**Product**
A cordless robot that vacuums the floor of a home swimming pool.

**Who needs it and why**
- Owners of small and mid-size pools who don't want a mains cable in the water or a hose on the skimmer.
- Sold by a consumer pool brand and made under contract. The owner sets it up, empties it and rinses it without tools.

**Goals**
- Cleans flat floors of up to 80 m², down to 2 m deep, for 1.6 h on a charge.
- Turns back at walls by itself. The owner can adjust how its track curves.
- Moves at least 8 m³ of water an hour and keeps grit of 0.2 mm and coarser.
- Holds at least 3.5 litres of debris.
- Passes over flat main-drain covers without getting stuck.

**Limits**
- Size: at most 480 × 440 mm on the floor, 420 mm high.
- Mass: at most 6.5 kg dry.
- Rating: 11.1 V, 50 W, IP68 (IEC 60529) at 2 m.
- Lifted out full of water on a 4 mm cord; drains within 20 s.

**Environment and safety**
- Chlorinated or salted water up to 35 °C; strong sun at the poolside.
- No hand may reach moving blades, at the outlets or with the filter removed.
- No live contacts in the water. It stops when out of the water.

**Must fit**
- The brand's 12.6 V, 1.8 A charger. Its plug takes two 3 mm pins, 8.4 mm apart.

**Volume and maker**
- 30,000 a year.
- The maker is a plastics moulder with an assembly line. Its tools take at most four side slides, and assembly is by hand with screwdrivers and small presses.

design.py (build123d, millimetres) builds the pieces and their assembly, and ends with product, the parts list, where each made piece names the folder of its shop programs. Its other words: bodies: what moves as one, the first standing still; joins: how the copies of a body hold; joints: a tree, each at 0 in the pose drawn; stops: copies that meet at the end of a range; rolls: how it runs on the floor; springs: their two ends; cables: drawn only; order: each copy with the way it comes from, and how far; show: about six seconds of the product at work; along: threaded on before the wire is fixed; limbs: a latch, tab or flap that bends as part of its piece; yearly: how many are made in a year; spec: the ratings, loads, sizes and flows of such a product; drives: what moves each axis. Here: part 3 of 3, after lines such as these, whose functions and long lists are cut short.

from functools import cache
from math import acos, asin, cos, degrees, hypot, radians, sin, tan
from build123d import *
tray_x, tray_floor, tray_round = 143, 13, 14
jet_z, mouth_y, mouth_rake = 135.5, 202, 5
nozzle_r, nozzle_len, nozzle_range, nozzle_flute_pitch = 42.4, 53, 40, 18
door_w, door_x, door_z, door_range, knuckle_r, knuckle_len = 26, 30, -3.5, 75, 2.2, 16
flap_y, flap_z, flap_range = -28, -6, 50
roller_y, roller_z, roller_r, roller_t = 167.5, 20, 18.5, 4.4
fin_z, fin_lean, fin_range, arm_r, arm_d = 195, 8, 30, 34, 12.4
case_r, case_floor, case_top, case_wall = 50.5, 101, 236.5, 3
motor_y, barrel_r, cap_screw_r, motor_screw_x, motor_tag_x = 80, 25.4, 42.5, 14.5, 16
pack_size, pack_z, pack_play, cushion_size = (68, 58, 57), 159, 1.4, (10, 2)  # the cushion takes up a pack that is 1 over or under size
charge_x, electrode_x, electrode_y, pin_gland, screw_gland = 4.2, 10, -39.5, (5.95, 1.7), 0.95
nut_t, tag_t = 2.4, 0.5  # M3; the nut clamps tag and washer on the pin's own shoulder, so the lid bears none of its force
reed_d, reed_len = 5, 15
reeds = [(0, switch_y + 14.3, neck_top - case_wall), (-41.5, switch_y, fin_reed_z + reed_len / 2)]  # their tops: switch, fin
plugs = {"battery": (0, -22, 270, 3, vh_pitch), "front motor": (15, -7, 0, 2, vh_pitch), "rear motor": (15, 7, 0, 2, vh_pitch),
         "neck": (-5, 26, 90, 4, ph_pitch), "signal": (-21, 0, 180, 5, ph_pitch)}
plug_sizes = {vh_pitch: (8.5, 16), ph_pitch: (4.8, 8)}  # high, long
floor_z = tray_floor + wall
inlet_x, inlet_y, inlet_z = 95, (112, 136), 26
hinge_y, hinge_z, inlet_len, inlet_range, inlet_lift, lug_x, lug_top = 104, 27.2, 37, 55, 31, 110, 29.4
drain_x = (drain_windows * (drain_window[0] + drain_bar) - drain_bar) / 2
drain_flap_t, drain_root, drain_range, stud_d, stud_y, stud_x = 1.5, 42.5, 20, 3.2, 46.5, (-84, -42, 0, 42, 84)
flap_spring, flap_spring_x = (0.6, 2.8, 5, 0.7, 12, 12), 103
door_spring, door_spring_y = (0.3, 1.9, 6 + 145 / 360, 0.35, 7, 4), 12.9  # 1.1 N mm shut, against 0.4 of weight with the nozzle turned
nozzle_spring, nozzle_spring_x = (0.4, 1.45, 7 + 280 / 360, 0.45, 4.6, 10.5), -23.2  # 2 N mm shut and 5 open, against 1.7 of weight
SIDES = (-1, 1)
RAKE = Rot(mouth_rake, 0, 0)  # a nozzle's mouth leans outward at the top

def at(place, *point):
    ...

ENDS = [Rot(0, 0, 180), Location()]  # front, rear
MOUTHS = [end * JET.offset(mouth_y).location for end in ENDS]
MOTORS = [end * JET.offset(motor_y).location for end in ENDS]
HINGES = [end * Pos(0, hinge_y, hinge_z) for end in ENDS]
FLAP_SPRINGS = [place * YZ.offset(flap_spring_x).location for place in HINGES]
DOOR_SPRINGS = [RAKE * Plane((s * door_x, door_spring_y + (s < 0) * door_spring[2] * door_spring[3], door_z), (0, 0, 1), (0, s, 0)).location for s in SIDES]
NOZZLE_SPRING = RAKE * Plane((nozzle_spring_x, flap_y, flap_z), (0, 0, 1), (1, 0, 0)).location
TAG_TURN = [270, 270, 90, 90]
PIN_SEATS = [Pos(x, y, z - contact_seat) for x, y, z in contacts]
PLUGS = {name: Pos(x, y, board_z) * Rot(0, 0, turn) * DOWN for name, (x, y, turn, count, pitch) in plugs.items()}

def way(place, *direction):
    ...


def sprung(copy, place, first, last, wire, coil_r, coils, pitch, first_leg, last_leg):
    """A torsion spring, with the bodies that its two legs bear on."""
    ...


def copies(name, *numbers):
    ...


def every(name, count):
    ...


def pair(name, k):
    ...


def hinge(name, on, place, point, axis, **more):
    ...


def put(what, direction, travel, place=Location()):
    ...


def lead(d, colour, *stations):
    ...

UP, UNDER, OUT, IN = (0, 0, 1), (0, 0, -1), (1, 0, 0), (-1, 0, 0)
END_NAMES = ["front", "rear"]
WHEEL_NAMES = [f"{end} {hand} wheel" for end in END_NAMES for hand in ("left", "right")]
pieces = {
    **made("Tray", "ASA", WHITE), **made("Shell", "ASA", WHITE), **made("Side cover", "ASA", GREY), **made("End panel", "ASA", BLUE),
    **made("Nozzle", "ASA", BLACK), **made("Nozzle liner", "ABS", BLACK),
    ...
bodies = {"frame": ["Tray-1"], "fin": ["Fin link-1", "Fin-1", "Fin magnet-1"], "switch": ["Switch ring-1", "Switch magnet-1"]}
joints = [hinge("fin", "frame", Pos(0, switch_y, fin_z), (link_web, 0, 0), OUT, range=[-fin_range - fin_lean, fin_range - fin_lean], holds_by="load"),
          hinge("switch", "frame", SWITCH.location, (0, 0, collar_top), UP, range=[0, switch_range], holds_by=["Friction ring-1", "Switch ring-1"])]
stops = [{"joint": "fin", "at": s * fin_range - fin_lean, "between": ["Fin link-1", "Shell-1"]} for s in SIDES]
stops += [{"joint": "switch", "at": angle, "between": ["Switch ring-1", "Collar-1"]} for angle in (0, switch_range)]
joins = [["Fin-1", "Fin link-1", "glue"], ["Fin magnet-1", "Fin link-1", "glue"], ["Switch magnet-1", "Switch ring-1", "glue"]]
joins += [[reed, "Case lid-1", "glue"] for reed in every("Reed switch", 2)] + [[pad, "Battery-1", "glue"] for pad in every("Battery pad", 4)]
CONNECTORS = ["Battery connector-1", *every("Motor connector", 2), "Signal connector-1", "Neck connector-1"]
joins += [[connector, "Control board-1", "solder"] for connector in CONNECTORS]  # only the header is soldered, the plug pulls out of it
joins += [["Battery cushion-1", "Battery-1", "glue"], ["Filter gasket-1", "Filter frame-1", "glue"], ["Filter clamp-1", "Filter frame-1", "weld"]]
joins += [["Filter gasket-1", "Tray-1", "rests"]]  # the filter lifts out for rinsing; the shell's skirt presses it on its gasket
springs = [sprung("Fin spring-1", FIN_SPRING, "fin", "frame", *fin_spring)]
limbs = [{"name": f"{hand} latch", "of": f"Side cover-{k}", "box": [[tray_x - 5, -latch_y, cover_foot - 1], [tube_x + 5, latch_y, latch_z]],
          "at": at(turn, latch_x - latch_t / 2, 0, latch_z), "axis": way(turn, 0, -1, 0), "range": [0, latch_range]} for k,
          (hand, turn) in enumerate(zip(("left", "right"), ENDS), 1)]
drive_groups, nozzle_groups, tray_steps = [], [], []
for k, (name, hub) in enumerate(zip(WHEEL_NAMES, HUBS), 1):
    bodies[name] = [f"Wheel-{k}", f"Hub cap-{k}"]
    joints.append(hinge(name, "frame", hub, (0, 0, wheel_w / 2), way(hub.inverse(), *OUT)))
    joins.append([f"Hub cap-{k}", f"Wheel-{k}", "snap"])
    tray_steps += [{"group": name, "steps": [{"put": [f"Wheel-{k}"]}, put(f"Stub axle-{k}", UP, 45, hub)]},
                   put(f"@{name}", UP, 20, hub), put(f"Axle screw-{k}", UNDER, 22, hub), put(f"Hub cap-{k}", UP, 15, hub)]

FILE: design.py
for k, (end, turn, mouth, motor_place, flap_hinge, coil) in enumerate(zip(END_NAMES, ENDS, MOUTHS, MOTORS, HINGES, FLAP_SPRINGS), 1):
    nozzle = f"{end} nozzle"
    bodies |= {f"{end} propeller": [f"Rotor-{k}", f"Propeller washer-{k}", f"Propeller-{k}", f"Propeller nut-{k}"],
               nozzle: [f"Nozzle-{k}", f"Nozzle liner-{k}", *pair("Liner screw", k), *pair("Flap pin", k), *pair("Door spring", k), f"Nozzle spring-{k}"],
               f"{end} left door": [f"Left door-{k}"], f"{end} right door": [f"Right door-{k}"], f"{end} nozzle flap": [f"Nozzle flap-{k}"],
               f"{end} inlet flap": [f"Inlet flap-{k}"], f"{end} roller": [f"Roller-{k}"]}
    # The jet opens flap and doors; their springs shut them, and the other pump's suction presses them tight
    joints += [hinge(f"{end} propeller", "frame", motor_place, (0, 0, 0), UP),
               hinge(nozzle, "frame", mouth, (0, 0, -nozzle_len), UP, range=[-nozzle_range, nozzle_range],
                     holds_by=[f"Nozzle O-ring-{k}", f"Nozzle liner-{k}"]),
               hinge(f"{end} left door", nozzle, mouth * RAKE, (-door_x, 0, door_z), (0, -1, 0), range=[0, door_range], holds_by="load"),
               hinge(f"{end} right door", nozzle, mouth * RAKE, (door_x, 0, door_z), (0, 1, 0), range=[0, door_range], holds_by="load"),
               hinge(f"{end} nozzle flap", nozzle, mouth * RAKE, (0, flap_y, flap_z), OUT, range=[0, flap_range], holds_by="load",
                     after={f"{end} left door": door_range, f"{end} right door": door_range}),
               hinge(f"{end} inlet flap", "frame", flap_hinge, (0, 0, 0), OUT, range=[0, inlet_range], holds_by="load"),
               hinge(f"{end} roller", "frame", turn, (0, roller_y, roller_z), OUT)]
    stops += [{"joint": nozzle, "at": s * nozzle_range, "between": [f"Nozzle-{k}", "Shell-1"]} for s in SIDES]
    stops += [{"joint": f"{end} {hand.lower()} door", "at": angle, "between": [f"{hand} door-{k}", f"Nozzle liner-{k}"]} for hand in ("Left", "Right")
              for angle in (0, door_range)]
    stops += [{"joint": f"{end} nozzle flap", "at": angle, "between": [f"Nozzle flap-{k}", f"Nozzle liner-{k}"]} for angle in (0, flap_range)]
    stops += [{"joint": f"{end} inlet flap", "at": angle, "between": [f"Inlet flap-{k}", "Tray-1"]} for angle in (0, inlet_range)]
    joins += [[lip, f"Motor cap-{k}", "press"] for lip in pair("Shaft seal", k)]
    joins += [[f"Drain mesh-{k}", "Tray-1", "glue"], [f"Drain flap-{k}", "Tray-1", "snap"]]
    limbs.append({"name": f"{end} drain", "of": f"Drain flap-{k}", "box": [[-drain_x - 5, 0, -drain_flap_t - 0.5], [drain_x + 5, drain_root, 0.5]],
                  "at": at(turn, 0, drain_root, tray_floor - drain_flap_t / 2), "axis": way(turn, *OUT), "range": [0, drain_range]})
    doors = list(zip(("Left", "Right"), DOOR_SPRINGS, pair("Door spring", k)))
    springs += [sprung(f"Flap spring-{k}", coil, "frame", f"{end} inlet flap", *flap_spring),
                sprung(f"Nozzle spring-{k}", mouth * NOZZLE_SPRING, nozzle, f"{end} nozzle flap", *nozzle_spring),
                *(sprung(copy, mouth * place, nozzle, f"{end} {hand.lower()} door", *door_spring) for hand, place, copy in doors)]
    drive_groups += [{"group": f"{end} drive", "steps": [
        {"put": [f"Motor cap-{k}"]}, *(put(lip, UNDER, 30, motor_place) for lip in pair("Shaft seal", k)), put(f"Cap O-ring-{k}", UNDER, 15, motor_place),
        put([f"Motor-{k}", f"Rotor-{k}"], UNDER, 60, motor_place), put(pair("Screw O-ring", k), UP, 20, motor_place),
        put(pair("Motor screw", k), UP, 30, motor_place),
        put(f"Propeller washer-{k}", UP, 30, motor_place), put(f"Propeller-{k}", UP, 30, motor_place), put(f"Propeller nut-{k}", UP, 12, motor_place)]},
        put(f"@{end} drive", UP, 80, motor_place), put(f"Duct-{k}", UP, 50, motor_place), put(pair("Duct screw", k), UP, 75, motor_place),
        put(f"Nozzle O-ring-{k}", UP, 8, motor_place)]
    nozzle_groups += [{"group": nozzle, "steps": [
        {"put": [f"Nozzle liner-{k}"]}, put(f"Nozzle flap-{k}", UP, 12, mouth), put(f"Nozzle spring-{k}", UP, 12, mouth),
        *(put(flap_pin, (s, 0, 0), 36, mouth) for s, flap_pin in zip(SIDES, pair("Flap pin", k))),
        *(step for hand, place, copy in doors for step in (
            {"group": f"{end} {hand.lower()} door", "steps": [
                {"put": [f"{hand} door-{k}"]},
                {**put(copy, (0, 1, 0), 30, mouth * RAKE), "turn": {"at": at(mouth * place, 0, 0, 0), "axis": way(mouth * place, *UP), "angle": 30}}]},
            put(f"@{end} {hand.lower()} door", UP, 14, mouth))),
        put(f"Nozzle-{k}", UP, 60, mouth), put(pair("Liner screw", k), UNDER, 70, mouth)]},
        put(f"@{nozzle}", UP, 80, mouth), {"put": [f"End panel-{k}"], "path": [[0, 0, 5.8], way(turn, 0, 130, 0)]}, put(pair("Panel screw", k), UNDER, 170)]
    tray_steps += [put(f"Drain mesh-{k}", UP, 80), put(f"Drain flap-{k}", UNDER, 15),
                   put(f"Roller-{k}", UP, 80), put(f"Roller hood-{k}", UP, 70), put(pair("Hood screw", k), UP, 60),
                   {"group": f"{end} inlet flap", "steps": [{"put": [f"Inlet flap-{k}"]}, put(f"Flap spring-{k}", OUT, 14, flap_hinge)]},
                   put(f"@{end} inlet flap", UP, 80),
                   put(f"Ballast-{k}", UP, 80), put(f"Ballast cover-{k}", UP, 80), put(pair("Ballast screw", k), UP, 70)]

order = [
    {"put": ["Tray-1"]}, *tray_steps,
    {"group": "brush", "steps": [{"put": ["Brush holder-1"]}, put("Bristles-1", UP, 25)]}, put("@brush", UNDER, 20), put(every("Brush screw", 2), UNDER, 20),
    {"group": "filter", "steps": [{"put": ["Filter frame-1"]}, put("Filter mesh-1", UP, 10), put("Filter clamp-1", UP, 10),
                                  put("Filter gasket-1", UNDER, 20)]}, put("@filter", UP, 90),
    {"group": "top", "steps": [
        {"put": ["Shell-1"]},
        *(step for k, turn in enumerate(ENDS, 1) for step in (put(f"Side cover-{k}", OUT, 100, turn), put(copies("Cover screw", *range(4 * k - 3, 4 * k + 1)),
            UNDER, 110))),
        {"group": "pump unit", "steps": [
            {"put": ["Pump case-1"]}, *drive_groups,
            {"group": "pack", "steps": [{"put": ["Battery-1"]}, put("Battery cushion-1", UNDER, 20), put(every("Battery pad", 4), UP, 10)]}, put("@pack", UP, 90),
            {"group": "lid", "steps": [
                {"put": ["Case lid-1"]}, put(every("Contact pin", 4), UP, 30), put(every("Pin O-ring", 4), UNDER, 55), put(every("Pin washer", 4), UNDER, 55),
                put(every("Solder tag", 4), UNDER, 55), put(every("Pin nut", 4), UNDER, 55),
                put("Valve O-ring-1", UP, 15), put("Relief valve-1", UP, 20), put("Valve nut-1", UNDER, 25),
                put(every("Reed switch", 2), UNDER, 55), {"group": "board", "steps": [{"put": ["Control board-1"]}, put(CONNECTORS, UNDER, 10)]},
                put("@board", UNDER, 25), put(every("Board screw", 4), UNDER, 15), put("Lid O-ring-1", UNDER, 25)]},
            put("@lid", UP, 30), put(every("Lid screw", 4), UNDER, 15)]},
        put("@pump unit", UNDER, 230), put("Friction ring-1", UP, 40),
        {"group": "switch", "steps": [{"put": ["Switch ring-1"]}, put("Switch magnet-1", UNDER, 20)]}, put("@switch", UP, 40), put("Collar-1", UP, 40),
        put(every("Collar screw", 3), UP, 30),
        *nozzle_groups, put("Guard-1", UNDER, 40), put(every("Guard screw", 4), UNDER, 50), put("Fin spring-1", IN, 25),
        {"group": "fin", "steps": [{"put": ["Fin link-1"]}, put("Fin magnet-1", OUT, 20), put("Fin-1", IN, 25)]}, put("@fin", IN, 70),
        put("Fin washer-1", IN, 15), put("Fin screw-1", IN, 25)]},
    put("@top", UP, 110)]

# Electrics, all inside the pump case
#   Battery rail: 11.1 V (12.6 V full) from the pack, 3.3 A running, 10 A fuse; the pack's own board cuts off at 15 A.
#   Logic rail: 5 V, 30 mA, from a regulator that the switch's reed or the charger feeds; with the ring at off the controller only charges.
#   Each motor's shunt is read by an amplifier of its own, 0.5 V an ampere, from which the controller finds a stall or a dry propeller.
#   Front and rear motor: each from the battery rail through a MOSFET and the shunt, by a VH plug and two 0.75 mm2 wires. The two sets are
#   alike, with pin 1, red, on the marked tag; the controller learns from the fin which is which. Of 36 W, 13 go to the water through the cap.
#   Fin reed and water electrodes: each to an input of the controller, by the 5-pole PH plug. Switch reed and charge pins: by the 4-pole one.
#   Charge pins: 12.6 V, 1.8 A, through a MOSFET and a diode to the battery rail. The controller turns the MOSFET on only while the pack's
#   thermistor, on the third wire of its plug, reads 0 to 45 C. A resistor drains what the diode leaks, so the pins stay dead in the water.
#   Battery and motor leads lie in loops, so that the lid lifts 80 mm and tips over, sockets up, with them plugged in.
FORE, AFT = (0, -1, 0), (0, 1, 0)


def outlets(name):
    """Where the wires leave a plug, from pin 1 on."""
    count, pitch = plugs[name][3:]
    high, long = plug_sizes[pitch]
    return [at(PLUGS[name], long, pitch * (k - (count - 1) / 2), high / 2) for k in range(count)]


def tag_end(k):
    return at(PIN_SEATS[k] * Rot(0, 0, TAG_TURN[k]), 9, 0, -2 * tag_t)


cables = [lead(d, colour, ((x, y, z), FORE), ((x, -44.5, z - 6.5), UNDER), ((x, -46, 171), UNDER), ((x, -39.8, 164), AFT), ((x, -33.6, 171), UP),
               ((x, -pack_size[1] / 2 - 3 - d / 2, 200), UP))
          for (x, y, z), d, colour in zip(outlets("battery"), (1.9, 1, 1.9), ("black", "yellow", "red"))]
for end, motor_place in zip(END_NAMES, MOTORS):
    for (x, y, z), pole, colour in zip(outlets(f"{end} motor"), (1, -1), ("red", "black")):
        motor_tag, low = at(motor_place, pole * motor_tag_x, -2.4, -71), case_floor + 6
        cables.append(lead(1.9, colour, ((x, y, z), OUT), ((40, y, z - 9), UNDER), ((40, y, low + 8), UNDER), ((32, y, low), IN), ((-33, y, low), IN),
                           ((-39.5, y, low + 6.5), UP), ((-33, y, low + 13), OUT), ((motor_tag[0] - 9, y, low + 13), OUT), (motor_tag, UP)))
for k, pole in enumerate(SIDES):
    x, y, z = outlets("signal")[k]
    cables.append(lead(1, "blue", ((x, y, z), IN), ((-39, y, z + 5), UP), ((-32, y, z + 10), OUT), ((-20, y, z + 10), OUT),
                       (tag_end(k + 2), FORE)))
    x, y, z = outlets("signal")[k + 3]
    cables.append(lead(1, "grey", ((x, y, z), IN), ((-39, y, 214), UNDER), ((-40, 10, 204 + 2 * pole), AFT),
                       ((reeds[1][0], reeds[1][1] - pole, reeds[1][2] - reed_len), UP)))
    x, y, z = outlets("neck")[k]
    cables.append(lead(1, "white", ((x, y, z), AFT), ((x, 43, z + 4.5), UP), ((x, 35, z + 9), FORE), ((x + 1, 29, 240), UP),
                       ((pole, reeds[0][1], reeds[0][2] - reed_len), UP)))
    x, y, z = outlets("neck")[k + 2]
    cables.append(lead(1.3, ("black", "red")[k], ((x, y, z), AFT), ((x, 43, z + 4.5), UP), ((x, 35, z + 9), FORE), ((x, 22, z + 9), FORE),
                       ((pole * charge_x, 8, 248), UP), (tag_end(k), UP)))


def jet(end, share):
    """What the water moves while that end's propeller runs."""
    return {f"{end} left door": share * door_range, f"{end} right door": share * door_range, **{f"{e} inlet flap": share * inlet_lift for e in END_NAMES}}


product = {
    "name": "Cordless water-jet pool cleaning robot",
    "yearly": 30000,
    "pieces": pieces, "bodies": bodies, "joins": joins, "joints": joints, "stops": stops, "springs": springs, "limbs": limbs, "cables": cables, "order": order,
    "rolls": {"along": [0, -1, 0], "wheels": [[name, f"Wheel-{k}"] for k, name in enumerate(WHEEL_NAMES, 1)]},
    # At 3000 rpm a propeller takes 0.075 N m, with its seals, and moves 11 m3/h: a jet of 1.6 m/s whose 4.3 N, past the flap, meet the drag at 16 m/min
    "drives": [{"joint": f"{end} propeller", "by": [f"Motor-{k}", f"Rotor-{k}"], "rated": 0.1, "peak": 0.3, "speed": 18000} for k,
               end in enumerate(END_NAMES, 1)],
    "show": [
        {"move": {"switch": 180}, "seconds": 0.4}, {"move": {"switch": 0, "front nozzle": 30, "rear nozzle": -20}, "seconds": 0.6},
        {"move": {**jet("rear", 1), "rear propeller": 360}, "seconds": 0.3},
        {"move": {"rear nozzle flap": flap_range, "rear propeller": 720, "fin": -fin_range - fin_lean}, "seconds": 0.3},
        {"move": {"roll": 400, "rear propeller": 3600}, "seconds": 1.5, "steady": True},
        {"move": {"rear nozzle flap": 0, "fin": -fin_lean}, "seconds": 0.3}, {"move": {**jet("rear", 0), **jet("front", 1), "front propeller": 360},
            "seconds": 0.3},
        {"move": {"front nozzle flap": flap_range, "front propeller": 720, "fin": fin_range - fin_lean}, "seconds": 0.3},
        {"move": {"roll": 0, "front propeller": 3600}, "seconds": 1.5, "steady": True},
        {"move": {"front nozzle flap": 0, "fin": 0}, "seconds": 0.3}, {"move": {**jet("front", 0), "front nozzle": 0, "rear nozzle": 0}, "seconds": 0.4}],
    "spec": {"grams": 5700, "size": [390, 430, None], "volts": 11.1, "watts": 50, "ip": 68, "run_hours": 1.6,
             "flows": [{"of": "water", "bar": 0.03, "in": [0, (inlet_y[0] + inlet_y[1]) / 2, floor_z], "out": [0, s * (mouth_y - 4), jet_z + 12], "bore": 7,
                        "open": {**jet(end, 1), f"{end} nozzle flap": flap_range}} for end, s in zip(END_NAMES, SIDES)]},
}
